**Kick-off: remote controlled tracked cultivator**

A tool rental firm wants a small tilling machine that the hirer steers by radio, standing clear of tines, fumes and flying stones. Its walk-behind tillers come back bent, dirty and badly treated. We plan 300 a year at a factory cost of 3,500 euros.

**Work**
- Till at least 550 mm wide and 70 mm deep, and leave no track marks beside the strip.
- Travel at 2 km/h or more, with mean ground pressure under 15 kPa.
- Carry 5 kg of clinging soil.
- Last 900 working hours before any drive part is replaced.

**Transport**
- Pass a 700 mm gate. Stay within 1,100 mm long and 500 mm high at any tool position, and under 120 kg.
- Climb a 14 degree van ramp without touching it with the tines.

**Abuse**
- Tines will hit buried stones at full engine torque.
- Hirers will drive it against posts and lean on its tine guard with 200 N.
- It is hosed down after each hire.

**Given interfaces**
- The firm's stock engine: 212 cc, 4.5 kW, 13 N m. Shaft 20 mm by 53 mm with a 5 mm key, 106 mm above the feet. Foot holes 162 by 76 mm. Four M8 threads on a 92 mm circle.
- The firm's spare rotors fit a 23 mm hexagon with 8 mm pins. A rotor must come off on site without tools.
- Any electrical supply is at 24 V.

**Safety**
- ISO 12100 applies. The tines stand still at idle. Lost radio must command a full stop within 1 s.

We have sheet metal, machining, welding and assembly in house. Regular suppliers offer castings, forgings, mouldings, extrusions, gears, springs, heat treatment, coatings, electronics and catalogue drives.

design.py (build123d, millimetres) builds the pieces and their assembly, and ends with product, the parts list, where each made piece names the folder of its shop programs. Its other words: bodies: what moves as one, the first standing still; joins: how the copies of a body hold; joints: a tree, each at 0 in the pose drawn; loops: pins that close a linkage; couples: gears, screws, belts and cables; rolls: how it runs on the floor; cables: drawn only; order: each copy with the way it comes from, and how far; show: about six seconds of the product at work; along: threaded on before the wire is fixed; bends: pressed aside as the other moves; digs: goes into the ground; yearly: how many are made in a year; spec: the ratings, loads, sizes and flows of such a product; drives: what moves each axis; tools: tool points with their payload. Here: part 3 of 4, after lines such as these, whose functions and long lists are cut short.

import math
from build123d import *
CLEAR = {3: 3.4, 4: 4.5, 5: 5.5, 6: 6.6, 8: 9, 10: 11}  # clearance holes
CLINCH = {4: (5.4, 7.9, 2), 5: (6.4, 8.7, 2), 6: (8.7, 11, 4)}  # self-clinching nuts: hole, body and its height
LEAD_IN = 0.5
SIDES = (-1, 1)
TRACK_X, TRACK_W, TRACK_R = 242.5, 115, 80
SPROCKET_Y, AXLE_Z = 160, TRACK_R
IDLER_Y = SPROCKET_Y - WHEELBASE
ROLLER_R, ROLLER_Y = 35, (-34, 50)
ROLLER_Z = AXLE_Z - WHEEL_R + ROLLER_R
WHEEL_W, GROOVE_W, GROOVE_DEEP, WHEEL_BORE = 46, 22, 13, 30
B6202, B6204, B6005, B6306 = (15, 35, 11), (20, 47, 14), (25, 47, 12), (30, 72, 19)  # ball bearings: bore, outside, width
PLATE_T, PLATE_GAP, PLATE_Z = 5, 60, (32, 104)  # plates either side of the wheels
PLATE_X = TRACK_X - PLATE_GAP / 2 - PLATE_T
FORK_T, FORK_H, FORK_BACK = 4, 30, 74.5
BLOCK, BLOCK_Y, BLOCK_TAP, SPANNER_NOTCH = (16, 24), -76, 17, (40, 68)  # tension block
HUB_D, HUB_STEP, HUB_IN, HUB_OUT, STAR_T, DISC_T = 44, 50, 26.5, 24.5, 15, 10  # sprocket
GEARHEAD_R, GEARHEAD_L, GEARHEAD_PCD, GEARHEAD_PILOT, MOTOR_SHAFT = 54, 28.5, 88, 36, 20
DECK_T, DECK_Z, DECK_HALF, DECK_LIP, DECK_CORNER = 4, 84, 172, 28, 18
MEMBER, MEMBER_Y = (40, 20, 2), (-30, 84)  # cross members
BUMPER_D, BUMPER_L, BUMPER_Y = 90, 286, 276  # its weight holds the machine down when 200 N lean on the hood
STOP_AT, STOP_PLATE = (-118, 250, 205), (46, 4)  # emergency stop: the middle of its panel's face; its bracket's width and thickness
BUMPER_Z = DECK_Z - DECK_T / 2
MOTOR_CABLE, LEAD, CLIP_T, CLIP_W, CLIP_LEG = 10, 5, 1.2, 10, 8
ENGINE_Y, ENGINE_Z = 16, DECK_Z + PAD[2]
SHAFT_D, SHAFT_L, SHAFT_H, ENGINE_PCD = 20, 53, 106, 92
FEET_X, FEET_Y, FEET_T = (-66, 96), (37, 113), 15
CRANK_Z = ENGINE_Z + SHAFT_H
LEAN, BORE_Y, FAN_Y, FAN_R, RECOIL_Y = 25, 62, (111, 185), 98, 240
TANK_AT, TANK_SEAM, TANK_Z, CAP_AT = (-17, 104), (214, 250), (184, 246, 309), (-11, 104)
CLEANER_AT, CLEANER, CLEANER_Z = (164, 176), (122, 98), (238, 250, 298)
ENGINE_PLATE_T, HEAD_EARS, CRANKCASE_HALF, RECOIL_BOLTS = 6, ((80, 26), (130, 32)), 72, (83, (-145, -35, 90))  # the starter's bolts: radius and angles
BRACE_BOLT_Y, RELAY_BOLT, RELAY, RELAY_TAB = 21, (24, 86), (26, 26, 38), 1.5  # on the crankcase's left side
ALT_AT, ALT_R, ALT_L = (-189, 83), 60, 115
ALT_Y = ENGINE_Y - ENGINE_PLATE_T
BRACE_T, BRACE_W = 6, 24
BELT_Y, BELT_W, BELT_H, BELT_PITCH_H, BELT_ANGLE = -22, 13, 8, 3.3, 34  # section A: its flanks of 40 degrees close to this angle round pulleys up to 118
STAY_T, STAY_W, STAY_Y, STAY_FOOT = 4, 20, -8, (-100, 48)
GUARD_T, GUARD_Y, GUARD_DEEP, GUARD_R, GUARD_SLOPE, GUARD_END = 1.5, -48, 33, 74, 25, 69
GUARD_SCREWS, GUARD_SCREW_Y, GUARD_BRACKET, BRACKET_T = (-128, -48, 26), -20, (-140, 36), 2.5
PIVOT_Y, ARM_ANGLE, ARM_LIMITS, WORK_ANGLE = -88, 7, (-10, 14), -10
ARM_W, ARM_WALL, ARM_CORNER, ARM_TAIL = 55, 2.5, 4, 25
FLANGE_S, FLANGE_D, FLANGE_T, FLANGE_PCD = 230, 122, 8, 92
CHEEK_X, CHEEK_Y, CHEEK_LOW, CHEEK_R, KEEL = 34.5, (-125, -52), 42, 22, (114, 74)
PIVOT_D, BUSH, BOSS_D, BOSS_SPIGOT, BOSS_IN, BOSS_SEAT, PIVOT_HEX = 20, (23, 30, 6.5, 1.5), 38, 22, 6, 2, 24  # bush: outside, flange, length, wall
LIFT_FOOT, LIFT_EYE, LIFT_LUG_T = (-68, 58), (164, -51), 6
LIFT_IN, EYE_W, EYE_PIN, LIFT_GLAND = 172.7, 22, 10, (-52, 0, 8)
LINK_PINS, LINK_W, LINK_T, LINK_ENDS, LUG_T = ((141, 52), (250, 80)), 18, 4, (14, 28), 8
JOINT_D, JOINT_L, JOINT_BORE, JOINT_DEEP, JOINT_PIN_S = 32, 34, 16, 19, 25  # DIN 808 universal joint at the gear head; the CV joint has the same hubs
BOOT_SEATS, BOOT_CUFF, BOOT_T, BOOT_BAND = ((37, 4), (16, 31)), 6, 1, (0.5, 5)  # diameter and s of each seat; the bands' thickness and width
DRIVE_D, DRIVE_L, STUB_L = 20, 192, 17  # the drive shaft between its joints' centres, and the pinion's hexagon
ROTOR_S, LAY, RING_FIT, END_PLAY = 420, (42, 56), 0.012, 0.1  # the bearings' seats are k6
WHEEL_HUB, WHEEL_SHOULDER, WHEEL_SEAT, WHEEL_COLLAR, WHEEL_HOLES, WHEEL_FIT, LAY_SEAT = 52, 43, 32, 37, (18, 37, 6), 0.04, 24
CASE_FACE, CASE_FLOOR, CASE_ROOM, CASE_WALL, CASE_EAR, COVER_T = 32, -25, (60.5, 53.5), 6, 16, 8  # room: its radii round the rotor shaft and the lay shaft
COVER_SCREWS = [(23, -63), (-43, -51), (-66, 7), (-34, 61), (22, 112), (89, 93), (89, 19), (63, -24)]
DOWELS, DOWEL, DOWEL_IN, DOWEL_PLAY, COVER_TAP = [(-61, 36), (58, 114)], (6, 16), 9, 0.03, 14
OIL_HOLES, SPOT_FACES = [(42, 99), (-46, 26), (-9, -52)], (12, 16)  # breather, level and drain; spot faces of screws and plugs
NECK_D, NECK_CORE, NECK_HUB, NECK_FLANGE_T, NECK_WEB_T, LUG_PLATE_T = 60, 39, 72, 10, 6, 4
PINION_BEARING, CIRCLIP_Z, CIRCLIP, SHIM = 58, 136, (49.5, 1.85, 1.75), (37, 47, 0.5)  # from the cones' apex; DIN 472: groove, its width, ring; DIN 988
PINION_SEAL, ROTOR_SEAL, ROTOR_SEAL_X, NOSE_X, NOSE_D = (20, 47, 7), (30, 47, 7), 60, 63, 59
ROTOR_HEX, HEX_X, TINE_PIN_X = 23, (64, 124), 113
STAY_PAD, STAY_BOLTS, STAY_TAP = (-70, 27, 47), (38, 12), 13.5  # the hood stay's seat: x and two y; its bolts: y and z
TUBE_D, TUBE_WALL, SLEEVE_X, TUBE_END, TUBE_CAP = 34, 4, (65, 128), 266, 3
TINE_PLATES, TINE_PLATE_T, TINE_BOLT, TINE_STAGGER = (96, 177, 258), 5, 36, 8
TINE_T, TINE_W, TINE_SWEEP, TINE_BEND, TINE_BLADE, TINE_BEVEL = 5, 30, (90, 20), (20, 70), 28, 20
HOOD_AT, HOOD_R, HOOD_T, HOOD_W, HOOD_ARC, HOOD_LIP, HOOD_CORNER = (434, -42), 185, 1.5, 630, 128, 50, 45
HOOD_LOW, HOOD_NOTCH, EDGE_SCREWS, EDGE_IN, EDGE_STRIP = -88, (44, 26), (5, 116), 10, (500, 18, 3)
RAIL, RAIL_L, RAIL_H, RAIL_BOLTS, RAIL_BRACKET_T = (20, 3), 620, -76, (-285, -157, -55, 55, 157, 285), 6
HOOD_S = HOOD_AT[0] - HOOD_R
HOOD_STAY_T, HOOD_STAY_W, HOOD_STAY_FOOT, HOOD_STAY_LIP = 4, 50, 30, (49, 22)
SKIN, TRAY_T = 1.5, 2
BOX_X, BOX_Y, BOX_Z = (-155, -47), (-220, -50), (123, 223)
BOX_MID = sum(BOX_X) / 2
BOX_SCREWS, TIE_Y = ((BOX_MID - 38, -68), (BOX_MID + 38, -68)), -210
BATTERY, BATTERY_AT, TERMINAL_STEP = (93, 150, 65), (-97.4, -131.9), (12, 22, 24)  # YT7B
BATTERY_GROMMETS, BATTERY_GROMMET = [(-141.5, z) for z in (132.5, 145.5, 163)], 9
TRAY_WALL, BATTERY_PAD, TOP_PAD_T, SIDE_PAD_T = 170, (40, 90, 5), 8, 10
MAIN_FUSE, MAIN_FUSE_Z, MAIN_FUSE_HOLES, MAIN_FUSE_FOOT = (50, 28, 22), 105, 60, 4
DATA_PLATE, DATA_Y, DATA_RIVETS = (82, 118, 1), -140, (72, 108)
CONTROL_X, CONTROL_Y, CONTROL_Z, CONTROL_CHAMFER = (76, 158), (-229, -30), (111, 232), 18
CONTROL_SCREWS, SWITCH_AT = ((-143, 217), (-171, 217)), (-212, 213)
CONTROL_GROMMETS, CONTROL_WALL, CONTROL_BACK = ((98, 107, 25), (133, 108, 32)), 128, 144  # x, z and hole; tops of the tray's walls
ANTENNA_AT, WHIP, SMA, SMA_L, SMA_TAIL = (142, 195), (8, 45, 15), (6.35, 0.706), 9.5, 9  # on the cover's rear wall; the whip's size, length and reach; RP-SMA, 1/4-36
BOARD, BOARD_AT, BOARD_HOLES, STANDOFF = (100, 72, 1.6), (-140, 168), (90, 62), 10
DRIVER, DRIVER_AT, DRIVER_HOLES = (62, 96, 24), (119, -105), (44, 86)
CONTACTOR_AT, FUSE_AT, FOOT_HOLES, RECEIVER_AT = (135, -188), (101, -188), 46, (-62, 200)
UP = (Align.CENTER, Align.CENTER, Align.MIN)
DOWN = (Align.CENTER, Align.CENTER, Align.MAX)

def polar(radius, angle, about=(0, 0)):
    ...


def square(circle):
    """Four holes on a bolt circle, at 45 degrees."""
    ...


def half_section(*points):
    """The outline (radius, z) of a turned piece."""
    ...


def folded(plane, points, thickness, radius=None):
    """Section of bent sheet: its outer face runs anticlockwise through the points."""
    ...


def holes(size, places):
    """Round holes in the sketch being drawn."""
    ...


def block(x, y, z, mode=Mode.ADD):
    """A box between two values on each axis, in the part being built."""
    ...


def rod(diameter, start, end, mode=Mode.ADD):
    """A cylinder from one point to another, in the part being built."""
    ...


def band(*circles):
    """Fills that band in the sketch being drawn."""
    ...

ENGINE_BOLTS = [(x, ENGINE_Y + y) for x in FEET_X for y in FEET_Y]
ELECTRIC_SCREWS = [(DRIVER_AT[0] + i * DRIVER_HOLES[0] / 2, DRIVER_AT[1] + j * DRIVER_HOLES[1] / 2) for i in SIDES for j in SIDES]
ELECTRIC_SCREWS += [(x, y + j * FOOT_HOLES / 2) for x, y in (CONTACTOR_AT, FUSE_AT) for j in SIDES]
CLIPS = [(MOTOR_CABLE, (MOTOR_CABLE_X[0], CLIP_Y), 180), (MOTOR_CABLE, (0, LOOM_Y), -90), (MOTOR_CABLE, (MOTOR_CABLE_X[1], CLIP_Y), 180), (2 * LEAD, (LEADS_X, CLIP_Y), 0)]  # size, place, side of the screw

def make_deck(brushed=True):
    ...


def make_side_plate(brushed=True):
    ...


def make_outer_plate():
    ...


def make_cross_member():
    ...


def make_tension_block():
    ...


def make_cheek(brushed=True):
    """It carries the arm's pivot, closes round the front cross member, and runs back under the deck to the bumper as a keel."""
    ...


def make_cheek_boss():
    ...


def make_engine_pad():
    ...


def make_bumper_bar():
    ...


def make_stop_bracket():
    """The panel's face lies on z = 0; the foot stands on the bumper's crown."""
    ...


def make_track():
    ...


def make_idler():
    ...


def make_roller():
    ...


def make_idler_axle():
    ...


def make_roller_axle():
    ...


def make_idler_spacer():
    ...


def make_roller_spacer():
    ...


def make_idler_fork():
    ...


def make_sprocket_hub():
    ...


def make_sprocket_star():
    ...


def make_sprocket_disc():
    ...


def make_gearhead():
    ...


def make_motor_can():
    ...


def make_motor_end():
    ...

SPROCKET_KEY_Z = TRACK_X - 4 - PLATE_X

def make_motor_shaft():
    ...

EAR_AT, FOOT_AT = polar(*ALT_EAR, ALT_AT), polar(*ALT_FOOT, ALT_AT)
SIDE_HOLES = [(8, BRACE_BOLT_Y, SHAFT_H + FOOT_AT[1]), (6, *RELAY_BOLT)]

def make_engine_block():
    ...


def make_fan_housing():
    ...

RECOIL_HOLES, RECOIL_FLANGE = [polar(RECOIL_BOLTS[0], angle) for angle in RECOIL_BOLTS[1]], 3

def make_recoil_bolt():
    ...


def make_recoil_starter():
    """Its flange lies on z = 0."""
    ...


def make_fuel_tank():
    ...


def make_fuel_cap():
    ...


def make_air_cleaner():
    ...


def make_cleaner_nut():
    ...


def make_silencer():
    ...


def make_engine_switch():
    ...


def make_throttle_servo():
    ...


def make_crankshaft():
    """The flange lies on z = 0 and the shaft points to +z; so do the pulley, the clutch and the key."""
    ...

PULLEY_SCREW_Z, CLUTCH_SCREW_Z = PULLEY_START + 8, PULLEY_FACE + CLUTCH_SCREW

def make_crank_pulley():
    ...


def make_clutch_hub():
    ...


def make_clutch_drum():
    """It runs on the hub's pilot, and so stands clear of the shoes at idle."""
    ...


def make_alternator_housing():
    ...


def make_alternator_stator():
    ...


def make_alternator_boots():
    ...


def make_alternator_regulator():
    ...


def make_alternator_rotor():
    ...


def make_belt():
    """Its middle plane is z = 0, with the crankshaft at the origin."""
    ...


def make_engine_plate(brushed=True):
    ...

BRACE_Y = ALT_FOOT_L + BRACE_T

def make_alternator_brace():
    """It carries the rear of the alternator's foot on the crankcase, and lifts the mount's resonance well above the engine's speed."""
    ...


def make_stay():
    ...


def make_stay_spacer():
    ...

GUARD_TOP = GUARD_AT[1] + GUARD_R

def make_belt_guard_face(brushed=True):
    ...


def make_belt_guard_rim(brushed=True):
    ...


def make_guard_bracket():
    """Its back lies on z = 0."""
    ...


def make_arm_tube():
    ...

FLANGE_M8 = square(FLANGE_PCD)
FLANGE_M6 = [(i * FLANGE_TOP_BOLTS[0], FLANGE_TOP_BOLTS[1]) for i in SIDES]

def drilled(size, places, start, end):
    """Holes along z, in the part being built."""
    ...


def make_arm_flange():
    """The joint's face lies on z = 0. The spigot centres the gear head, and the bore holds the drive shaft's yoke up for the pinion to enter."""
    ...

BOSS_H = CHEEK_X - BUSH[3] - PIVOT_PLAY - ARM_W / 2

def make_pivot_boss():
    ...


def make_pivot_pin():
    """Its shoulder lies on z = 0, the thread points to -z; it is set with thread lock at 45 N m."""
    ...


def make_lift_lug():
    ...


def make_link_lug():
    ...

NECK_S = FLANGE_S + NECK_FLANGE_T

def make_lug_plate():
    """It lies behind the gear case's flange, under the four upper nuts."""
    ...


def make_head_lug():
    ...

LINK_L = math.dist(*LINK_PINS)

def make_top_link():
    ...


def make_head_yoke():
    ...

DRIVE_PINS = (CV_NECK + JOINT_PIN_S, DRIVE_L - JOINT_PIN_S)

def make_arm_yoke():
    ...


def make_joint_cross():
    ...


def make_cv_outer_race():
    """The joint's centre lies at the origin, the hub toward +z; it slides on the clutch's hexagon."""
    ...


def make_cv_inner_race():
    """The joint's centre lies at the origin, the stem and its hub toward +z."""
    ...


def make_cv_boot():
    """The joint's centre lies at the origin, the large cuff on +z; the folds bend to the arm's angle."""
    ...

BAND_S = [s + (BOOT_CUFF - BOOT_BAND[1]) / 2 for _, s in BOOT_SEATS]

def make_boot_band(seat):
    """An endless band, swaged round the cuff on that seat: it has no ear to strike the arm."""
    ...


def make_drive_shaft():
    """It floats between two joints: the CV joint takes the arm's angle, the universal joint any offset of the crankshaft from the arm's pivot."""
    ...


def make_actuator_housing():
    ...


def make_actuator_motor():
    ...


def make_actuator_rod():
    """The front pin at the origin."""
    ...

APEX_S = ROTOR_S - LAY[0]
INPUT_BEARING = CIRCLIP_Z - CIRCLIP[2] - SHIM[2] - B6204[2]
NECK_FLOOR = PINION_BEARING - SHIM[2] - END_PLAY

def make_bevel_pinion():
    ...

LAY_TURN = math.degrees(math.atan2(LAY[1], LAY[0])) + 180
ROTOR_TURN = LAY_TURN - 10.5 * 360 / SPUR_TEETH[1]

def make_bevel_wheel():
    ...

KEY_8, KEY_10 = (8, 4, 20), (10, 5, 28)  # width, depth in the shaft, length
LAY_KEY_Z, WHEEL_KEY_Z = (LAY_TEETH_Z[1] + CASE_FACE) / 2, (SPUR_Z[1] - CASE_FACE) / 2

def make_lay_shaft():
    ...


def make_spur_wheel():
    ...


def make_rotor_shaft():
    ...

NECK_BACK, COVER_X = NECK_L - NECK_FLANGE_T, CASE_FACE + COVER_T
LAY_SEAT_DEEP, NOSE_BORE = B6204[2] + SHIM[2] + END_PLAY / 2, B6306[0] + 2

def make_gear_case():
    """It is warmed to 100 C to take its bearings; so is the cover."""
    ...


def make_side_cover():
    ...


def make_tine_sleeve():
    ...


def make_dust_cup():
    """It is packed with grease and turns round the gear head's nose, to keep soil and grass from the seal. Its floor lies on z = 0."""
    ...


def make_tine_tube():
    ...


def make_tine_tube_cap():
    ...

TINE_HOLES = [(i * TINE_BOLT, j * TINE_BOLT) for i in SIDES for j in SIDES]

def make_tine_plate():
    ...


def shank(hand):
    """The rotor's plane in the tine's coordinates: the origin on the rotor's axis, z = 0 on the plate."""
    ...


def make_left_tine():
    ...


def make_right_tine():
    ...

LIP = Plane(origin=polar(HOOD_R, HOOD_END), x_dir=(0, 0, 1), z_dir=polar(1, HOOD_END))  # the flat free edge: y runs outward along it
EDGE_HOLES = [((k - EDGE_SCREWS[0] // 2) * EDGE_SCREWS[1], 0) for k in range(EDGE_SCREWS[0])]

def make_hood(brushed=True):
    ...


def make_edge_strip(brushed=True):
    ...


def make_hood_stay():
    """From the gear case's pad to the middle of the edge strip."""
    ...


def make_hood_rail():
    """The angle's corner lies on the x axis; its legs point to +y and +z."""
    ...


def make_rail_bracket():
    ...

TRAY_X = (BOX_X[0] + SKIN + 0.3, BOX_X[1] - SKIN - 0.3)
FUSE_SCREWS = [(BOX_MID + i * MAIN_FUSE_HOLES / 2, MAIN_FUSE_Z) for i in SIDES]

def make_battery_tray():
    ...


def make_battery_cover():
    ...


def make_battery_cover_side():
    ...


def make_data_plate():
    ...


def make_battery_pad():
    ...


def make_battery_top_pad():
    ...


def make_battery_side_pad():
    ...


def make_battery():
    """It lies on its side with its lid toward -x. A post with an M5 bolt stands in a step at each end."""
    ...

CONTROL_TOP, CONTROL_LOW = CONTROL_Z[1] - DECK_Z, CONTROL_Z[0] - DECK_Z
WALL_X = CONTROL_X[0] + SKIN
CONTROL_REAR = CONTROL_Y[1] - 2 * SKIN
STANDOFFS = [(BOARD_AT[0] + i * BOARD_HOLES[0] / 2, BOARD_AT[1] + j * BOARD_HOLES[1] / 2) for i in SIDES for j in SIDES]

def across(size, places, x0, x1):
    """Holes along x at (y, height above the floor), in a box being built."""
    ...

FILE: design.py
def make_control_tray():
    """Its corners are closed and filled with seam sealer, and the cover laps over its walls all round. The electrics' screws hold it on the deck."""
    x0, x1, y0, y1 = WALL_X, CONTROL_X[1] - SKIN - 0.5, CONTROL_Y[0] + 2 * SKIN, CONTROL_REAR
    bend, seam, wall, top = 2 * TRAY_T, TRAY_T + 0.5, CONTROL_WALL - DECK_Z, CONTROL_TOP - SKIN - 2
    with BuildPart() as tray:
        extrude(folded(Plane.XZ.offset(-y1), [(x0, top), (x0, 0), (x1, 0), (x1, wall)], TRAY_T), amount=y1 - y0, dir=(0, -1, 0))
        for y in (y0, y1 - bend):
            block((x0, x1), (y, y + bend), (0, bend + 0.5), Mode.SUBTRACT)
        with BuildPart():
            extrude(folded(Plane.YZ.offset(x0 + seam), [(y0, wall), (y0, 0), (y1, 0), (y1, CONTROL_BACK - DECK_Z)], TRAY_T), amount=x1 - x0 - 2 * seam, dir=(1, 0, 0))
            for x in (x0, x1 - bend):
                block((x, x + bend), (y0, y1), (0, bend + 0.5), Mode.SUBTRACT)
        block((x0, x0 + TRAY_T), (y0, SWITCH_AT[0] + 15), (wall, top), Mode.SUBTRACT)  # room for the switch
        across(CLINCH[4][0], CONTROL_SCREWS, x0, x0 + TRAY_T)
        across(4.2, STANDOFFS, x0, x0 + TRAY_T)
        drilled(CLEAR[4], ELECTRIC_SCREWS, 0, TRAY_T)
        for x, z, size in CONTROL_GROMMETS:
            rod(size, (x, y1, z - DECK_Z), (x, y1 - TRAY_T, z - DECK_Z), Mode.SUBTRACT)
    return tray.part


def make_control_cover_top():
    (x0, x1), c = CONTROL_X, CONTROL_CHAMFER
    with BuildPart() as lid:
        extrude(folded(Plane.XZ.offset(-CONTROL_Y[1]), [(x1, CONTROL_LOW), (x1, CONTROL_TOP - c), (x1 - c, CONTROL_TOP), (x0, CONTROL_TOP)], SKIN), amount=CONTROL_Y[1] - CONTROL_Y[0], dir=(0, -1, 0))
    return lid.part


def make_control_cover_sides():
    x0, x1, (y0, y1), top = CONTROL_X[0], CONTROL_X[1] - SKIN, CONTROL_Y, CONTROL_TOP - SKIN
    c = CONTROL_CHAMFER - SKIN * (2 - math.sqrt(2)) + 0.2
    with BuildPart() as sides:
        extrude(folded(Plane.XY.offset(CONTROL_LOW), [(x1, y1), (x0, y1), (x0, y0), (x1, y0)], SKIN), amount=top - CONTROL_LOW, dir=(0, 0, 1))
        chamfer(sides.edges().filter_by(Axis.Y).group_by(Axis.Z)[-1].group_by(Axis.X)[-1], c)
        block((x0 + 6, x1), (y1 - SKIN, y1), (0, CONTROL_WALL - DECK_Z), Mode.SUBTRACT)  # clears the grommets
        across(CLEAR[4], CONTROL_SCREWS, x0, x0 + SKIN)
        across(6.2, [SWITCH_AT], x0, x0 + SKIN)
        x, z = ANTENNA_AT
        rod(6.6, (x, y1, z - DECK_Z), (x, y1 - SKIN, z - DECK_Z), Mode.SUBTRACT)  # for the RP-SMA socket
    return sides.part


def make_control_board():
    with BuildPart() as board:
        with BuildSketch():
            Rectangle(BOARD[0], BOARD[1])
            with GridLocations(*BOARD_HOLES, 2, 2):
                Circle(1.6, mode=Mode.SUBTRACT)
        extrude(amount=BOARD[2])
    return board.part


def make_motor_driver():
    w, l, h = DRIVER
    with BuildPart() as driver:
        Box(w, l, 3, align=UP)
        Box(w, l - 22, h - 8, align=UP)
        with GridLocations(6, 0, 10, 1):
            Box(2, l - 50, h, align=UP)  # fins
        with Locations((0, l / 2 - 18, 0)):
            Box(w - 4, 12, h - 2, align=UP)  # screw terminals
        with GridLocations(*DRIVER_HOLES, 2, 2):
            Hole(CLEAR[4] / 2)
    return driver.part


def footed(width, length, height):
    """A moulded case with a screw foot at each end."""
    with BuildPart() as case:
        Box(width, length, height, align=UP)
        fillet(case.edges().filter_by(Axis.Z), 3)
        with BuildSketch():
            SlotCenterToCenter(FOOT_HOLES, 11, rotation=90)
            holes(CLEAR[4], [(0, j * FOOT_HOLES / 2) for j in SIDES])
        extrude(amount=3)
        for j in SIDES:
            rod(6, (0, j * 9, height), (0, j * 9, height + 7))  # studs
    return case.part


def make_contactor():
    return footed(30, 34, 38)


def make_control_fuse():
    return footed(20, 35, 18)


def make_main_fuse():
    with BuildPart() as holder:
        Box(*MAIN_FUSE, align=UP)
        fillet(holder.edges().filter_by(Axis.Z), 3)
        with BuildSketch():
            SlotCenterToCenter(MAIN_FUSE_HOLES, 11)
            holes(CLEAR[4], [(i * MAIN_FUSE_HOLES / 2, 0) for i in SIDES])
        extrude(amount=MAIN_FUSE_FOOT)
    return holder.part


def make_ignition_relay():
    """With its sealed plug. It hangs toward -y from a tab on z = 0."""
    wide, deep, long = RELAY
    with BuildPart() as relay:
        block((-wide / 2, wide / 2), (-10, -10 - long), (0, deep))
        fillet(relay.edges().filter_by(Axis.Y), 2)
        with BuildSketch():
            band((0, 0, 8), (0, -12, 8))
            holes(CLEAR[6], [(0, 0)])
        extrude(amount=RELAY_TAB)
    return relay.part


def make_receiver():
    with BuildPart() as receiver:
        Box(46, 26, 14, align=UP)
        fillet(receiver.edges().filter_by(Axis.Z), 3)
    return receiver.part


# Panel parts: the panel's face lies on z = 0
def make_main_switch():
    with BuildPart() as switch:
        block((-6.5, 6.5), (-4, 4), (-SKIN, -SKIN - 10))
        block((-5, 5), (-0.4, 0.4), (-SKIN - 10, -SKIN - 15))
        rod(6, (0, 0, -SKIN), (0, 0, 5))
        rod(3, (0, 0, 4), (1.3, 0, 14.5))
    return switch.part


BUTTON_STEM, BUTTON_HEAD, BUTTON_TRAVEL = 14, 40, 4
STOP_THREAD, STOP_COLLAR, STOP_DEEP = (22, 1, 16), (32, 8), 45  # size, pitch and length; diameter and height; depth behind the panel's face


def make_stop_switch():
    (size, _, long), (collar, high), bore = STOP_THREAD, STOP_COLLAR, BUTTON_STEM / 2 + 0.1
    with BuildPart() as switch:
        revolve(half_section((0, -STOP_DEEP), (size / 2 - 1, -STOP_DEEP), (size / 2 - 1, -long), (size / 2, -long), (size / 2, 0), (collar / 2, 0), (collar / 2, high),
                             (bore, high), (bore, -BUTTON_TRAVEL), (0, -BUTTON_TRAVEL)), axis=Axis.Z)
    return switch.part


def make_stop_button():
    """The mushroom head, with its stem in the collar."""
    stem, r, low = BUTTON_STEM / 2, BUTTON_HEAD / 2, STOP_COLLAR[1] + BUTTON_TRAVEL + 1
    with BuildPart() as button:
        revolve(half_section((0, 0.5), (stem, 0.5), (stem, low), (r - 2, low), (r, low + 2), (r, low + 8), (r - 6, low + 13), (0, low + 14)), axis=Axis.Z)
    return button.part


def make_antenna_socket():
    with BuildPart() as socket:
        rod(SMA[0], (0, 0, -SKIN), (0, 0, SMA_L))
        chamfer(socket.edges().group_by(Axis.Z)[-1], LEAD_IN)
        with BuildSketch(Plane.XY.offset(-SKIN)):
            RegularPolygon(5, 6, major_radius=False)  # it holds the O-ring
        extrude(amount=-2.5)
        rod(3, (0, 0, -SKIN), (0, 0, -SKIN - SMA_TAIL))  # the lead's ferrule
    return socket.part


SMA_MATED = 5


def make_antenna():
    """Its coupling nut seats on the socket's end; the whip stands toward -y."""
    d, long, reach = WHIP
    with BuildPart() as antenna:
        with BuildSketch(Plane.XY.offset(SMA_L - SMA_MATED)):
            RegularPolygon(d / 2, 6, major_radius=False)
        extrude(amount=SMA_MATED + 1)
        rod(d - 2, (0, 0, SMA_L), (0, 0, reach))
        rod(d, (0, d / 2, reach), (0, -long, reach))
        fillet(antenna.edges().group_by(Axis.Y)[0], 3)
        rod(SMA[0], (0, 0, 0), (0, 0, SMA_L), Mode.SUBTRACT)
    return antenna.part

def make_grommet(hole, ways):
    """It closes round each cable; ways: their sizes and places."""
    r, flange = hole / 2, hole / 2 + 1.5
    with BuildPart() as grommet:
        revolve(half_section((0, 2), (flange, 2), (flange, 0), (r, 0), (r, -TRAY_T), (flange, -TRAY_T), (flange, -TRAY_T - 2), (0, -TRAY_T - 2)), axis=Axis.Z)
        for size, x, up in ways:
            drilled(size, [(x, -up)], 2, -TRAY_T - 2)
    return grommet.part


# ---------------------------------------------------------------- standard parts

HEXAGON = {4: (7, 2.8, 3.2, 5), 6: (10, 4, 5.2, 7), 8: (13, 5.3, 6.8, 9.2), 10: (16, 6.4, 8.4, 11.4)}  # across flats, head, nut, locknut


def hexagon(size, height):
    flats = HEXAGON[size][0]
    with BuildPart() as head:
        with BuildSketch():
            RegularPolygon(flats / 2, 6, major_radius=False)
        extrude(amount=height)
        r, c = flats / 2, 0.1 * size
        revolve(half_section((0, 0), (r - 0.01, 0), (0.6 * flats, c), (0.6 * flats, height - c), (r - 0.01, height), (0, height)), axis=Axis.Z, mode=Mode.INTERSECT)
    return head.part


def shank_section(size, length):
    return half_section((0, 0), (size / 2, 0), (size / 2, 0.6 - length), (size / 2 - 0.6, -length), (0, -length))


def make_bolt(size, length):
    with BuildPart() as bolt:
        add(hexagon(size, HEXAGON[size][1]))
        revolve(shank_section(size, length), axis=Axis.Z)
    return bolt.part


def make_screw(size, length, head, height):
    """Pan or button head."""
    with BuildPart() as screw:
        Cylinder(head / 2, height, align=UP)
        fillet(screw.edges().group_by(Axis.Z)[-1], 0.7 * height)
        with BuildSketch(Plane.XY.offset(height)):
            RegularPolygon(0.3 * size, 6, major_radius=False)
        extrude(amount=-0.6 * height, mode=Mode.SUBTRACT)
        revolve(shank_section(size, length), axis=Axis.Z)
    return screw.part


def make_set_screw(size, length):
    with BuildPart() as screw:
        revolve(shank_section(size, length), axis=Axis.Z)
        with BuildSketch():
            RegularPolygon(size / 4, 6, major_radius=False)
        extrude(amount=-size / 2, mode=Mode.SUBTRACT)
    return screw.part


def make_nut(size, locking=True):
    flats, _, plain, high = HEXAGON[size]
    with BuildPart() as nut:
        add(hexagon(size, plain))
        if locking:
            with Locations((0, 0, plain)):
                Cone(0.47 * flats, 0.4 * flats + 0.05, high - plain, align=UP)
        Hole(size / 2)
    return nut.part


def make_panel_nut(size, flats, height):
    with BuildPart() as nut:
        with BuildSketch():
            RegularPolygon(flats / 2, 6, major_radius=False)
            holes(size, [(0, 0)])
        extrude(amount=height)
    return nut.part


def make_ring(bore, outside, width):
    """Washer, bearing ring or standoff."""
    with BuildPart() as ring:
        Cylinder(outside / 2, width, align=UP)
        Hole(bore / 2)
    return ring.part


def make_clinch_nut(size):
    hole, body, high = CLINCH[size]
    with BuildPart() as nut:
        Cylinder(body / 2, high, align=UP)
        Cylinder(hole / 2, 0.9, align=DOWN)
        Hole(size / 2)
    return nut.part


CLIP_GRIP = 2 * CLIP_T + 0.2


def make_p_clip(size):
    """The cable runs along y; the screw is toward +x."""
    r, bend, end = (size + CLIP_T) / 2, 1 + CLIP_T / 2, size / 2 + CLIP_LEG + CLIP_W / 2
    middle, upper = r + CLIP_T / 2, CLIP_GRIP - CLIP_T / 2
    fall = math.degrees(math.asin((middle - upper - bend) / (r + bend)))
    knee = polar(r + bend, fall)[0]
    with BuildPart() as clip:
        with BuildLine(Plane.XZ) as path:
            Line((end, CLIP_T / 2), (0, CLIP_T / 2))
            CenterArc((0, middle), r, -90, -270 - fall)
            CenterArc((knee, upper + bend), bend, 180 - fall, 90 + fall)
            Line((knee, upper), (end, upper))
        with BuildSketch(Plane(origin=(end, 0, CLIP_T / 2), x_dir=(0, 1, 0), z_dir=(-1, 0, 0))):
            Rectangle(CLIP_W, CLIP_T)
        sweep(path=path.line)
        drilled(4.4, [(size / 2 + CLIP_LEG, 0)], 0, CLIP_GRIP)
        fillet(clip.edges().filter_by(Axis.Z).group_by(Axis.X)[-1], 0.4 * CLIP_W)
    return clip.part


def make_inner_ring(bore, outside, width):
    return make_ring(bore, bore + 0.32 * (outside - bore), width)


def make_outer_ring(bore, outside, width):
    with BuildPart() as ring:
        Cylinder(outside / 2, width, align=UP)
        chamfer(ring.edges().filter_by(GeomType.CIRCLE), 0.3)
        Hole((bore + 0.32 * (outside - bore)) / 2 + 0.1)
    return ring.part


def make_seal(shaft, outside, width):
    """The air side lies on z = 0."""
    r, o = shaft / 2, outside / 2
    with BuildPart() as seal:
        revolve(half_section((r, 0.3), (r + 1.5, 0), (o - 0.5, 0), (o, 0.7), (o, width - 0.7), (o - 0.5, width), (o - 2, width), (o - 2, 2), (r + 2.2, 2), (r + 2.5, width - 0.8),
                             (r + 1.6, width - 0.4), (r, 0.72 * width), (r + 1.4, 2), (r, 0.7)), axis=Axis.Z)
    return seal.part


def make_key(width, height, length):
    """It lies along z, with its floor on x = 0."""
    with BuildPart() as key:
        with BuildSketch(Plane.YZ):
            SlotOverall(length, width, rotation=90)
        extrude(amount=height)
    return key.part


def make_bush():
    outside, flange, length, wall = BUSH
    with BuildPart() as bush:
        Cylinder(flange / 2, wall, align=UP)
        Cylinder(outside / 2, length, align=UP)
        Hole(PIVOT_D / 2)
    return bush.part


def make_circlip():
    r = CIRCLIP[0] / 2
    with BuildPart() as ring:
        with BuildSketch():
            Circle(r)
            holes(2 * r - 7, [(0, -0.9)])
            with Locations((0, -r)):
                RectangleRounded(18, 14, 1)
            Circle(r, mode=Mode.INTERSECT)
            Rectangle(7.3, 2 * r, align=(Align.CENTER, Align.MAX), mode=Mode.SUBTRACT)
            holes(2.5, [(i * 6.2, -20) for i in SIDES])
        extrude(amount=CIRCLIP[2])
    return ring.part


def make_dowel():
    with BuildPart() as pin:
        Cylinder(DOWEL[0] / 2, DOWEL[1], align=UP)
        chamfer(pin.edges().filter_by(GeomType.CIRCLE), 0.6)
    return pin.part


def make_spring_pin():
    with BuildPart() as pin:
        Cylinder(3, JOINT_D - 2)
        Hole(1.8)
        block((0, 3), (-0.4, 0.4), (-JOINT_D, JOINT_D), Mode.SUBTRACT)
    return pin.part


CLEVIS_HOLE = 36.5


def make_clevis_pin():
    with BuildPart() as pin:
        revolve(half_section((0, 3), (6, 3), (7, 2), (7, 0), (4, 0), (4, -38), (3.2, -40), (0, -40)), axis=Axis.Z)
        rod(2, (-8, 0, -CLEVIS_HOLE), (8, 0, -CLEVIS_HOLE), Mode.SUBTRACT)
    return pin.part


def make_r_clip():
    """Wire of 1.6 on a pin of 8, with its straight leg along x."""
    grip, loop, bend, y = 4.85, 3.84, 3.2, 5.12
    x = math.sqrt((grip + bend) ** 2 - y ** 2)
    back = -x - math.sqrt((bend + loop) ** 2 - (y - loop) ** 2)
    f, g, tip = loop / (loop + bend), grip / (grip + bend), 35.2 + back - loop
    with BuildPart() as clip:
        with BuildLine() as wire:
            Line((tip, 0), (back, 0))
            arc = TangentArc((back, 0), (back - f * (x + back), loop + f * (y - loop)), tangent=(-1, 0))
            for end in ((-g * x, g * y), (g * x, g * y), (x + 0.77 * bend, y - 0.64 * bend)):
                arc = TangentArc(arc @ 1, end, tangent=arc % 1)
        with BuildSketch(Plane((tip, 0, 0), z_dir=(-1, 0, 0))):
            Circle(0.8)
        sweep(path=wire.line)
    return clip.part


def make_oil_plug():
    with BuildPart() as plug:
        Cylinder(7, 3, align=UP)
        with Locations((0, 0, 3)):
            add(hexagon(6, 6))
        revolve(shank_section(10, 8), axis=Axis.Z)
    return plug.part


def make_breather():
    """Gear oil goes in through its hole, up to the level plug: both wheels dip, and the bevel wheel throws it to the lay shaft's bearings."""
    with BuildPart() as breather:
        add(make_oil_plug())
        rod(11, (0, 0, 9), (0, 0, 15))
        fillet(breather.edges().group_by(Axis.Z)[-1], 2)
    return breather.part


def make_rivet():
    grip = SKIN + DATA_PLATE[2]
    with BuildPart() as rivet:
        revolve(half_section((0, 1.8), (1.5, 1.3), (2.6, 0), (1.5, 0), (1.5, -grip), (2.6, -grip), (1.5, -grip - 1.3), (0, -grip - 1.8)), axis=Axis.Z)
    return rivet.part


# ---------------------------------------------------------------- places

def facing(at, z, x):
    return Plane(origin=at, z_dir=z, x_dir=x).location


def sideways(side, x, y, z):
    """z points outward, to the left (-1) or the right (1)."""
    return facing((side * x, y, z), (side, 0, 0), (0, 1, 0))


def rearward(x, y, z):
    """On a rear wall: z points to the rear, y down."""
    return facing((x, y, z), (0, 1, 0), (1, 0, 0))


def upright(x, y=0, z=0):
    """For a plate drawn in side view."""
    return facing((x, y, z), (1, 0, 0), (0, 1, 0))


def crank(y, x=0, z=0):
    """z points to the tiller; x and z are measured from the crankshaft."""
    return facing((x, y, CRANK_Z + z), (0, -1, 0), (1, 0, 0))


def arm_at(angle):
    return Pos(0, PIVOT_Y, CRANK_Z) * Rot(90 - angle, 0, 0)


def lift_line(angle):
    """From the actuator's foot to its eye, at an angle of the arm."""
    return (arm_at(angle) * Pos(0, LIFT_EYE[1], LIFT_EYE[0])).position - Vector(0, *LIFT_FOOT)


def lift_length(angle):
    return lift_line(angle).length


def lift_slope(angle):
    return lift_line(angle).get_angle(Vector(0, -1, 0))


FLIP = Rot(180, 0, 0)
ENGINE = Pos(0, ENGINE_Y, ENGINE_Z)
ARM = arm_at(ARM_ANGLE)


def arm(s, h=0, x=0):
    """z runs along the arm."""
    return ARM * Pos(x, h, s)


def arm_side(side, x, s, h):
    """z points outward from the arm, x along it."""
    return arm(s, h, side * x) * facing((0, 0, 0), (side, 0, 0), (0, 0, 1))


HEAD = arm_side(1, 0, ROTOR_S, -LAY[1]) * Rot(0, 0, 180)
ROTOR, LAY_SHAFT, PINION = HEAD * Rot(0, 0, ROTOR_TURN), HEAD * Pos(LAY) * Rot(0, 0, LAY_TURN), arm(APEX_S) * FLIP


def rotor(side, x=0):
    """z points outward along the rotor's axis."""
    return ROTOR * (FLIP if side < 0 else Location()) * Pos(0, 0, x)


def tine_plates(side):
    return [rotor(side, x) * Rot(0, 0, -side * k * TINE_STAGGER) for k, x in enumerate(TINE_PLATES)]


def tines(hand):
    """Two of this hand on one face of each plate, bent away from it, with their edges leading."""
    places = []
    for side in SIDES:
        for plate in tine_plates(side):
            face = FLIP * Rot(0, 0, 90) if hand == side else Location()
            places += [plate * face * Rot(0, 0, turn) * Pos(0, 0, -TINE_PLATE_T / 2) * shank(hand).inverse() for turn in (0, 180)]
    return places


GUARD = Rot(0, 0, -GUARD_SLOPE)
HOOD = arm_side(-1, 0, *HOOD_AT)
EDGE = HOOD * LIP.location * Pos(0, HOOD_LIP - EDGE_IN)
LIFT_WAY = lift_line(ARM_ANGLE).normalized()
LIFT = facing((0, *LIFT_FOOT), LIFT_WAY, (0, -LIFT_WAY.Z, LIFT_WAY.Y))
LINK_SLOPE = math.degrees(math.asin((LINK_PINS[1][1] - LINK_PINS[0][1]) / LINK_L))
ON_DECK = Pos(0, 0, DECK_Z)
IDLERS = [sideways(i, TRACK_X, IDLER_Y, AXLE_Z) for i in SIDES]
ROLLERS = [sideways(i, TRACK_X, y, ROLLER_Z) for i in SIDES for y in ROLLER_Y]
SPACERS = [wheel * end * Pos(0, 0, WHEEL_W / 2) for wheel in IDLERS + ROLLERS for end in (FLIP, Location())]
WHEEL_BEARINGS = [wheel * end * Pos(0, 0, WHEEL_W / 2 - B6202[2]) for wheel in IDLERS + ROLLERS for end in (FLIP, Location())]
MOTORS = [sideways(i, PLATE_X, SPROCKET_Y, AXLE_Z) for i in SIDES]
SPROCKETS = [sideways(i, TRACK_X, SPROCKET_Y, AXLE_Z) for i in SIDES]
OUTER_X = TRACK_X + PLATE_GAP / 2 + PLATE_T
LAY_BEARINGS = [HEAD * Pos(LAY) * end * Pos(0, 0, z) for end, z in ((FLIP, -CASE_FLOOR), (Location(), CASE_FACE))]
SHIMS = [*[PINION * Pos(0, 0, z) for z in (NECK_FLOOR, INPUT_BEARING + B6204[2])], *[place * Pos(0, 0, LAY_SEAT_DEEP - SHIM[2]) for place in LAY_BEARINGS]]
CV_JOINT, CROSS = crank(PIVOT_Y), arm(DRIVE_L) * FLIP
RECOIL = rearward(0, ENGINE_Y + FAN_Y[1], CRANK_Z)
BRACE_PLACE, RELAY_PLACE = (ENGINE * facing((-CRANKCASE_HALF, y, z), (-1, 0, 0), (0, -1, 0)) for _, y, z in SIDE_HOLES)
TINE_BOLTS = [plate * Pos(x, y, TINE_PLATE_T / 2 + TINE_T) for side in SIDES for plate in tine_plates(side) for x, y in TINE_HOLES]
TINE_PINS = [rotor(i, TINE_PIN_X) * facing((TUBE_D / 2, 0, 0), (1, 0, 0), (0, 1, 0)) for i in SIDES]
PAD_Z = TRAY_WALL - BATTERY_PAD[0] / 2
BATTERIES = Pos(*BATTERY_AT, DECK_Z + TRAY_T + BATTERY[2])
SWITCH, STOP = sideways(-1, -CONTROL_X[0], *SWITCH_AT), Pos(*STOP_AT)
ANTENNA = rearward(ANTENNA_AT[0], CONTROL_Y[1], ANTENNA_AT[1])
CLIP_PLACES = [Pos(*at, DECK_Z) * Rot(0, 0, angle) for _, at, angle in CLIPS]
GUARD_HOLES = [crank(GUARD_SCREW_Y) * GUARD * facing((u, GUARD_TOP, 0), (0, 1, 0), (1, 0, 0)) for u in GUARD_SCREWS]
PLUG_PLACES = [HEAD * Pos(*at, COVER_X) for at in OIL_HOLES]
MAIN_FUSE_PLACE = rearward(BOX_MID, BOX_Y[1] - SKIN, MAIN_FUSE_Z)
BOARD_PLACE = upright(WALL_X + STANDOFF, *BOARD_AT)

if __name__ == "__main__":
    side_plate, outer_plate, member, tension_block = make_side_plate(), make_outer_plate(), make_cross_member(), make_tension_block()
    cheek, cheek_boss, engine_pad, recoil_bolt = make_cheek(), make_cheek_boss(), make_engine_pad(), make_recoil_bolt()
    track, idler, roller, idler_axle, roller_axle, fork = make_track(), make_idler(), make_roller(), make_idler_axle(), make_roller_axle(), make_idler_fork()
    hub, star, disc = make_sprocket_hub(), make_sprocket_star(), make_sprocket_disc()
    gearhead, can, motor_end, motor_shaft = make_gearhead(), make_motor_can(), make_motor_end(), make_motor_shaft()
    pivot_boss, pivot_pin, bush, lift_lug, top_link = make_pivot_boss(), make_pivot_pin(), make_bush(), make_lift_lug(), make_top_link()
    yoke_pin, shim, dowel, oil_plug = make_spring_pin(), make_ring(*SHIM), make_dowel(), make_oil_plug()
    sleeve, tine_tube, tine_plate, left_tine, right_tine = make_tine_sleeve(), make_tine_tube(), make_tine_plate(), make_left_tine(), make_right_tine()
    tube_cap, idler_spacer, roller_spacer, motor_clip = make_tine_tube_cap(), make_idler_spacer(), make_roller_spacer(), make_p_clip(MOTOR_CABLE)
    washer_4, washer_6, clinch_4, clinch_5 = make_ring(4.3, 9, 0.8), make_ring(6.4, 12, 1.6), make_clinch_nut(4), make_clinch_nut(5)
    battery, cover_side, rivet, grommet = make_battery(), make_battery_cover_side(), make_rivet(), make_grommet(BATTERY_GROMMET, [(LEAD, 0, 0)])
    inner_6202, outer_6202, inner_6306, outer_6306 = make_inner_ring(*B6202), make_outer_ring(*B6202), make_inner_ring(*B6306), make_outer_ring(*B6306)
    inner_6204, outer_6204, cover_bolt, fuse_screw = make_inner_ring(*B6204), make_outer_ring(*B6204), make_screw(6, 20, 10.5, 3.3), make_screw(4, 8, 7.6, 2.2)
    rotor_seal, dust_cup, clevis_pin, r_clip = make_seal(*ROTOR_SEAL), make_dust_cup(), make_clevis_pin(), make_r_clip()
    m6, m8 = {n: make_bolt(6, n) for n in (16, 20, 25, 35, 150)}, {n: make_bolt(8, n) for n in (20, 25, 35, 40)}
    nut_4, nut_6, nut_8, nut_10, plain_nut_10 = make_nut(4), make_nut(6), make_nut(8), make_nut(10), make_nut(10, locking=False)
    washer_8, large_washer, standoff = make_ring(8.4, 16, 1.6), make_ring(8.4, 28, 3), make_ring(3, 4.2, STANDOFF)
    key_6, tension_screw = make_key(6, 6, 32), make_bolt(10, 50)
    board_screw, cover_screw, foot_screw = make_screw(3, 6, 5.6, 2.4), make_screw(4, 6, 7.6, 2.2), make_screw(4, 16, 8, 3.1)
    guard_screw, edge_screw = make_screw(5, 8, 9.5, 2.75), make_screw(6, 12, 10.5, 3.3)
    assembly = Compound(children=[
        ON_DECK * make_deck(),  # Deck-1
        *[upright(i * (PLATE_X + PLATE_T / 2) - PLATE_T / 2) * side_plate for i in SIDES],  # Side plate
        *[Pos(0, y, DECK_Z - DECK_T - MEMBER[1] / 2) * member for y in MEMBER_Y],  # Cross member
        *[sideways(i, TRACK_X, BLOCK_Y, AXLE_Z) * tension_block for i in SIDES],  # Tension block
        *[upright(i * (CHEEK_X + PLATE_T / 2) - PLATE_T / 2) * cheek for i in SIDES],  # Cheek
        *[sideways(i, CHEEK_X, *LIFT_FOOT) * FLIP * cheek_boss for i in SIDES],  # Cheek boss
        *[Pos(x, ENGINE_Y + sum(FEET_Y) / 2, DECK_Z) * engine_pad for x in FEET_X],  # Engine pad
        sideways(1, 0, BUMPER_Y, BUMPER_Z) * make_bumper_bar(),  # Bumper bar-1
        STOP * make_stop_bracket(),  # Stop bracket-1
        ON_DECK * make_battery_tray(),  # Battery tray-1
        *[Pos(*at, BOX_Z[1] - SKIN - TRAY_T) * FLIP * clinch_4 for at in BOX_SCREWS],  # Battery tray nut
        *[rearward(x, BOX_Y[1] - SKIN - TRAY_T, z) * FLIP * clinch_4 for x, z in FUSE_SCREWS],  # Main fuse nut
        ON_DECK * make_control_tray(),  # Control tray-1
        *[upright(WALL_X + TRAY_T, *at) * clinch_4 for at in CONTROL_SCREWS],  # Control tray nut
        *[upright(i * TRACK_X, SPROCKET_Y, AXLE_Z) * track for i in SIDES],  # Track
        *[upright(i * (OUTER_X - PLATE_T / 2) - PLATE_T / 2) * outer_plate for i in SIDES],  # Outer plate
        *[place * idler for place in IDLERS],  # Idler
        *[place * idler_axle for place in IDLERS],  # Idler axle
        *[Pos(i * TRACK_X, IDLER_Y, AXLE_Z) * fork for i in SIDES],  # Idler fork
        *[place * roller for place in ROLLERS],  # Roller
        *[place * roller_axle for place in ROLLERS],  # Roller axle
        *[place * idler_spacer for place in SPACERS[:4]],  # Idler spacer
        *[place * roller_spacer for place in SPACERS[4:]],  # Roller spacer
        *[place * inner_6202 for place in WHEEL_BEARINGS],  # Wheel bearing inner ring
        *[place * outer_6202 for place in WHEEL_BEARINGS],  # Wheel bearing outer ring
        *[place * end * Pos(0, 0, OUTER_X - TRACK_X) * m8[20] for place in ROLLERS for end in (FLIP, Location())],  # Roller bolt
        *[place * end * Pos(0, 0, OUTER_X - TRACK_X) * washer_8 for place in IDLERS for end in (FLIP, Location())],  # Idler washer
        *[place * end * Pos(0, 0, OUTER_X - TRACK_X + 1.6) * m8[25] for place in IDLERS for end in (FLIP, Location())],  # Idler bolt
        *[sideways(i, OUTER_X, BLOCK_Y, AXLE_Z) * m8[20] for i in SIDES],  # Block bolt
        *[facing((i * TRACK_X, IDLER_Y + FORK_BACK + HEXAGON[10][1], AXLE_Z), (0, -1, 0), (0, 0, 1)) * tension_screw for i in SIDES],  # Tension screw
        *[facing((i * TRACK_X, BLOCK_Y - BLOCK[0] / 2, AXLE_Z), (0, -1, 0), (0, 0, 1)) * plain_nut_10 for i in SIDES],  # Tension nut
        *[place * gearhead for place in MOTORS],  # Gearhead
        *[place * can for place in MOTORS],  # Track motor
        *[place * motor_end for place in MOTORS],  # Track motor end
        *[place * motor_shaft for place in MOTORS],  # Gearmotor shaft
        *[place * Pos(x, y, PLATE_T) * m8[20] for place in MOTORS for x, y in square(GEARHEAD_PCD)],  # Gearmotor bolt
        *[place * Pos(MOTOR_SHAFT / 2 - 3.5, 0, SPROCKET_KEY_Z) * key_6 for place in MOTORS],  # Sprocket key
        *[place * hub for place in SPROCKETS],  # Sprocket hub
        *[upright(i * TRACK_X, SPROCKET_Y, AXLE_Z) * star for i in SIDES],  # Sprocket star
        *[place * end * Pos(0, 0, GROOVE_W / 2) * disc for place in SPROCKETS for end in (FLIP, Location())],  # Sprocket disc
        *[place * Pos(0, 0, HUB_OUT) * large_washer for place in SPROCKETS],  # Sprocket washer
        *[place * Pos(0, 0, HUB_OUT + 3) * m8[20] for place in SPROCKETS],  # Sprocket bolt
        ENGINE * make_engine_block(),  # Engine-1
        ENGINE * make_fan_housing(),  # Fan housing-1
        RECOIL * make_recoil_starter(),  # Recoil starter-1
        *[RECOIL * Pos(*at, RECOIL_FLANGE) * recoil_bolt for at in RECOIL_HOLES],  # Recoil bolt
        ENGINE * make_fuel_tank(),  # Fuel tank-1
        ENGINE * Pos(*CAP_AT, TANK_Z[2] + 7) * make_fuel_cap(),  # Fuel cap-1
        ENGINE * make_air_cleaner(),  # Air cleaner-1
        ENGINE * Pos(CLEANER_AT[0], CLEANER_AT[1] + 4, CLEANER_Z[2] - 2) * make_cleaner_nut(),  # Air cleaner nut-1
        ENGINE * make_silencer(),  # Silencer-1
        ENGINE * make_engine_switch(),  # Engine switch-1
        ENGINE * make_throttle_servo(),  # Throttle servo-1
        crank(ENGINE_Y) * make_crankshaft(),  # Crankshaft-1
        *[Pos(x, y, DECK_Z - DECK_T) * FLIP * m8[40] for x, y in ENGINE_BOLTS],  # Engine bolt
        *[Pos(x, y, ENGINE_Z + FEET_T) * nut_8 for x, y in ENGINE_BOLTS],  # Engine nut
        crank(ENGINE_Y) * make_engine_plate(),  # Engine plate-1
        crank(ALT_Y) * GUARD * make_guard_bracket(),  # Guard bracket-1
        *[crank(ALT_Y - BRACKET_T * (k < 2), *at) * m8[20] for k, at in enumerate([*square(ENGINE_PCD), *HEAD_EARS])],  # Engine plate bolt
        crank(ENGINE_Y) * Pos(SHAFT_D / 2 - 3, 0, SHAFT_L - 23) * make_key(5, 5, 40),  # Crank key-1
        crank(ENGINE_Y) * make_crank_pulley(),  # Crank pulley-1
        crank(ENGINE_Y) * facing((0, SHAFT_D / 2 + 8, PULLEY_SCREW_Z), (0, 1, 0), (1, 0, 0)) * make_set_screw(6, 8),  # Pulley set screw-1
        crank(ENGINE_Y) * make_clutch_hub(),  # Clutch hub-1
        crank(ENGINE_Y) * make_clutch_drum(),  # Clutch drum-1
        crank(ENGINE_Y) * facing((-SHAFT_D / 2 - 6, 0, CLUTCH_SCREW_Z), (-1, 0, 0), (0, 1, 0)) * make_set_screw(5, 6),  # Clutch set screw-1
        crank(ALT_Y, *ALT_AT) * make_alternator_housing(),  # Alternator-1
        crank(ALT_Y, *ALT_AT) * make_alternator_stator(),  # Alternator stator-1
        crank(ALT_Y, *ALT_AT) * make_alternator_boots(),  # Alternator terminals-1
        crank(ALT_Y, *ALT_AT) * make_alternator_regulator(),  # Alternator regulator-1
        crank(ALT_Y, *ALT_AT) * make_alternator_rotor(),  # Alternator rotor-1
        ENGINE * Pos(0, 0, SHAFT_H + FOOT_AT[1]) * make_alternator_brace(),  # Alternator brace-1
        BRACE_PLACE * Pos(0, 0, BRACE_T) * m8[20],  # Brace bolt-1
        crank(ALT_Y, *FOOT_AT) * make_bolt(10, 70),  # Alternator bolt-1
        crank(ENGINE_Y + BRACE_Y, *FOOT_AT) * FLIP * nut_10,  # Alternator nut-1
        RELAY_PLACE * make_ignition_relay(),  # Ignition relay-1
        RELAY_PLACE * Pos(0, 0, RELAY_TAB) * m6[16],  # Relay bolt-1
        crank(ALT_Y, *STAY_FOOT) * make_stay_spacer(),  # Stay spacer-1
        crank(STAY_Y) * make_stay(),  # Stay-1
        crank(STAY_Y - STAY_T, *STAY_FOOT) * m8[40],  # Stay foot bolt-1
        crank(ENGINE_Y, *STAY_FOOT) * FLIP * nut_8,  # Stay foot nut-1
        crank(STAY_Y - STAY_T, *EAR_AT) * washer_8,  # Stay washer-1
        crank(STAY_Y - STAY_T - 1.6, *EAR_AT) * m8[20],  # Stay bolt-1
        crank(BELT_Y) * make_belt(),  # V-belt-1
        crank(GUARD_Y + GUARD_T) * GUARD * make_belt_guard_face(),  # Belt guard face-1
        crank(GUARD_Y + GUARD_T) * GUARD * make_belt_guard_rim(),  # Belt guard rim-1
        *[place * guard_screw for place in GUARD_HOLES],  # Guard screw
        *[place * FLIP * Pos(0, 0, GUARD_T + BRACKET_T) * clinch_5 for place in GUARD_HOLES],  # Guard nut
        LIFT * make_actuator_housing(),  # Lift actuator-1
        LIFT * make_actuator_motor(),  # Lift actuator motor-1
        LIFT * Pos(0, 0, lift_length(ARM_ANGLE)) * make_actuator_rod(),  # Lift actuator rod-1
        sideways(1, CHEEK_X + PLATE_T, *LIFT_FOOT) * make_bolt(10, 100),  # Actuator foot bolt-1
        sideways(-1, CHEEK_X + PLATE_T, *LIFT_FOOT) * nut_10,  # Actuator nut-1
        arm_side(1, EYE_W / 2 + 0.5 + LIFT_LUG_T, *LIFT_EYE) * make_bolt(10, 55),  # Actuator eye bolt-1
        arm_side(-1, EYE_W / 2 + 0.5 + LIFT_LUG_T, *LIFT_EYE) * nut_10,  # Actuator nut-2
        ARM * make_arm_tube(),  # Arm tube-1
        arm(FLANGE_S) * make_arm_flange(),  # Arm flange-1
        *[arm_side(i, ARM_W / 2, 0, 0) * pivot_boss for i in SIDES],  # Pivot boss
        *[sideways(i, CHEEK_X - BUSH[3], PIVOT_Y, CRANK_Z) * bush for i in SIDES],  # Pivot bush
        *[arm_side(i, ARM_W / 2 + BOSS_H - BOSS_SEAT, 0, 0) * pivot_pin for i in SIDES],  # Pivot pin
        *[arm(LIFT_EYE[0], -ARM_W / 2, i * (EYE_W / 2 + 0.5 + LIFT_LUG_T / 2)) * facing((0, 0, 0), (1, 0, 0), (0, 0, 1)) * lift_lug for i in SIDES],  # Lift lug
        arm_side(-1, 0, LINK_PINS[0][0], ARM_W / 2) * make_link_lug(),  # Link lug-1
        *[arm(*LINK_PINS[0], i * (LUG_T + LINK_T) / 2) * facing((0, 0, 0), (-1, 0, 0), (0, 0, 1)) * Rot(0, 0, LINK_SLOPE) * top_link for i in SIDES],  # Top link
        *[arm_side(-1, LUG_T / 2 + LINK_T, *at) * m6[25] for at in LINK_PINS],  # Link bolt
        *[arm_side(1, LUG_T / 2 + LINK_T, *at) * nut_6 for at in LINK_PINS],  # Link nut
        CV_JOINT * FLIP * make_cv_outer_race(),  # CV outer race-1
        ARM * Rot(0, 0, 90) * make_cv_inner_race(),  # CV inner race-1
        CV_JOINT * make_cv_boot(),  # CV boot-1

        CV_JOINT * Pos(0, 0, BAND_S[0]) * make_boot_band(BOOT_SEATS[0][0]),  # Large boot band-1
        arm(BAND_S[1]) * make_boot_band(BOOT_SEATS[1][0]),  # Small boot band-1
        CROSS * make_joint_cross(),  # Joint cross-1
        CROSS * Rot(0, 0, 90) * make_arm_yoke(),  # Arm yoke-1
        *[arm(s) * Rot(90, 0, 0) * yoke_pin for s in DRIVE_PINS],  # Yoke pin
        ARM * make_drive_shaft(),  # Drive shaft-1
        arm(DRIVE_L) * make_head_yoke(),  # Head yoke-1
        arm(NECK_S) * make_lug_plate(),  # Lug plate-1
        arm_side(-1, 0, NECK_S, 0) * make_head_lug(),  # Head lug-1
        *[arm(FLANGE_S - FLANGE_T, h, x) * FLIP * m8[35] for x, h in FLANGE_M8[:2]],  # Upper flange bolt
        *[arm(FLANGE_S - FLANGE_T, h, x) * FLIP * m8[35] for x, h in FLANGE_M8[2:]],  # Lower flange bolt
        *[arm(NECK_S + (RAIL_BRACKET_T if h < 0 else LUG_PLATE_T), h, x) * nut_8 for x, h in FLANGE_M8],  # Flange nut
        *[arm(FLANGE_S - FLANGE_T, h, x) * FLIP * m6[35] for x, h in FLANGE_M6],  # Top flange bolt
        *[arm(NECK_S + LUG_PLATE_T, h, x) * nut_6 for x, h in FLANGE_M6],  # Top flange nut
        HEAD * make_gear_case(),  # Gear case-1
        HOOD * make_hood_stay(),  # Hood stay-1
        *[arm(ROTOR_S - STAY_PAD[0] + HOOD_STAY_T, STAY_BOLTS[0] - LAY[1], i * STAY_BOLTS[1]) * m6[16] for i in SIDES],  # Hood stay bolt
        PINION * make_bevel_pinion(),  # Bevel pinion-1
        PINION * Pos(0, 0, PINION_BEARING) * make_inner_ring(*B6005),  # Pinion bearing inner ring-1
        PINION * Pos(0, 0, PINION_BEARING) * make_outer_ring(*B6005),  # Pinion bearing outer ring-1
        PINION * Pos(0, 0, INPUT_BEARING) * make_inner_ring(*B6204),  # Drive bearing inner ring-1
        PINION * Pos(0, 0, INPUT_BEARING) * make_outer_ring(*B6204),  # Drive bearing outer ring-1
        PINION * Pos(0, 0, CIRCLIP_Z - CIRCLIP[2]) * make_circlip(),  # Circlip-1
        PINION * Pos(0, 0, CIRCLIP_Z + PINION_SEAL[2]) * FLIP * make_seal(*PINION_SEAL),  # Pinion seal-1
        *[place * shim for place in SHIMS],  # Shim
        LAY_SHAFT * make_lay_shaft(),  # Lay shaft-1
        LAY_SHAFT * make_bevel_wheel(),  # Bevel wheel-1
        LAY_SHAFT * Pos(LAY_SEAT / 2 - KEY_8[1], 0, LAY_KEY_Z) * make_key(KEY_8[0], 7, KEY_8[2]),  # Lay key-1
        *[place * inner_6204 for place in LAY_BEARINGS],  # Lay bearing inner ring
        *[place * outer_6204 for place in LAY_BEARINGS],  # Lay bearing outer ring
        ROTOR * make_spur_wheel(),  # Spur wheel-1
        ROTOR * make_rotor_shaft(),  # Rotor shaft-1
        ROTOR * Pos(WHEEL_SEAT / 2 - KEY_10[1], 0, WHEEL_KEY_Z) * make_key(KEY_10[0], 8, KEY_10[2]),  # Wheel key-1
        *[rotor(i, CASE_FACE) * inner_6306 for i in SIDES],  # Rotor bearing inner ring
        *[rotor(i, CASE_FACE) * outer_6306 for i in SIDES],  # Rotor bearing outer ring
        *[rotor(i, ROTOR_SEAL_X) * FLIP * rotor_seal for i in SIDES],  # Rotor seal
        *[HEAD * Pos(*at, CASE_FACE - DOWEL_IN) * dowel for at in DOWELS],  # Cover dowel
        HEAD * make_side_cover(),  # Side cover-1
        *[HEAD * Pos(*at, COVER_X) * cover_bolt for at in COVER_SCREWS],  # Cover bolt
        PLUG_PLACES[0] * make_breather(),  # Breather-1
        *[place * oil_plug for place in PLUG_PLACES[1:]],  # Oil plug
        *[rotor(i, SLEEVE_X[0]) * dust_cup for i in SIDES],  # Dust cup
        *[rotor(i) * sleeve for i in SIDES],  # Tine sleeve
        *[rotor(i, SLEEVE_X[1]) * tine_tube for i in SIDES],  # Tine tube
        *[rotor(i, TUBE_END) * tube_cap for i in SIDES],  # Tine tube cap
        *[place * tine_plate for i in SIDES for place in tine_plates(i)],  # Tine plate
        *[place * left_tine for place in tines(1)],  # Left tine
        *[place * right_tine for place in tines(-1)],  # Right tine
        *[place * m8[25] for place in TINE_BOLTS],  # Tine bolt
        *[place * FLIP * Pos(0, 0, TINE_PLATE_T + 2 * TINE_T) * nut_8 for place in TINE_BOLTS],  # Tine nut
        *[place * clevis_pin for place in TINE_PINS],  # Tine pin
        *[place * FLIP * Pos(0, 0, TUBE_D) * washer_8 for place in TINE_PINS],  # Tine pin washer
        *[place * Pos(0, 0, -CLEVIS_HOLE) * r_clip for place in TINE_PINS],  # R-clip
        arm(NECK_S) * make_rail_bracket(),  # Rail bracket-1
        arm(HOOD_S, HOOD_LOW) * facing((0, 0, 0), (0, 1, 0), (1, 0, 0)) * make_hood_rail(),  # Hood rail-1
        HOOD * make_hood(),  # Hood-1
        *[arm(HOOD_S + HOOD_T, RAIL_H, x) * m6[16] for x in RAIL_BOLTS[:2] + RAIL_BOLTS[4:]],  # Rail bolt
        *[arm(HOOD_S + HOOD_T, RAIL_H, x) * m6[20] for x in RAIL_BOLTS[2:4]],  # Rail bracket bolt
        *[arm(HOOD_S - RAIL[1] - RAIL_BRACKET_T * (x in RAIL_BOLTS[2:4]), RAIL_H, x) * FLIP * nut_6 for x in RAIL_BOLTS],  # Rail nut
        EDGE * Pos(0, 0, -HOOD_T - EDGE_STRIP[2]) * make_edge_strip(),  # Edge strip-1
        *[EDGE * Pos(x, y) * edge_screw for x, y in EDGE_HOLES if x],  # Edge screw
        EDGE * make_screw(6, 16, 10.5, 3.3),  # Middle edge screw-1
        *[EDGE * Pos(x, y, -HOOD_T - EDGE_STRIP[2] - HOOD_STAY_T * (x == 0)) * FLIP * nut_6 for x, y in EDGE_HOLES],  # Edge nut
        *[BATTERIES * turn * battery for turn in (FLIP, Location())],  # Battery
        rearward(BOX_MID, BOX_Y[1] - SKIN - TRAY_T, PAD_Z) * FLIP * make_battery_pad(),  # Battery pad-1
        facing((TRAY_X[0] + TRAY_T, BATTERY_AT[1], PAD_Z), (1, 0, 0), (0, 0, 1)) * make_battery_side_pad(),  # Battery side pad-1
        Pos(BOX_MID, DATA_Y, BOX_Z[1] - SKIN) * FLIP * make_battery_top_pad(),  # Battery top pad-1
        MAIN_FUSE_PLACE * make_main_fuse(),  # Main fuse-1
        *[rearward(x, BOX_Y[1] - SKIN + MAIN_FUSE_FOOT, z) * fuse_screw for x, z in FUSE_SCREWS],  # Main fuse screw
        *[rearward(x, BOX_Y[1] - SKIN, z) * grommet for x, z in BATTERY_GROMMETS],  # Battery grommet
        ON_DECK * make_battery_cover(),  # Battery cover-1
        *[upright(x, 0, DECK_Z) * cover_side for x in (BOX_X[0], BOX_X[1] - SKIN)],  # Battery cover side
        Pos(BOX_MID, DATA_Y, BOX_Z[1]) * make_data_plate(),  # Data plate-1
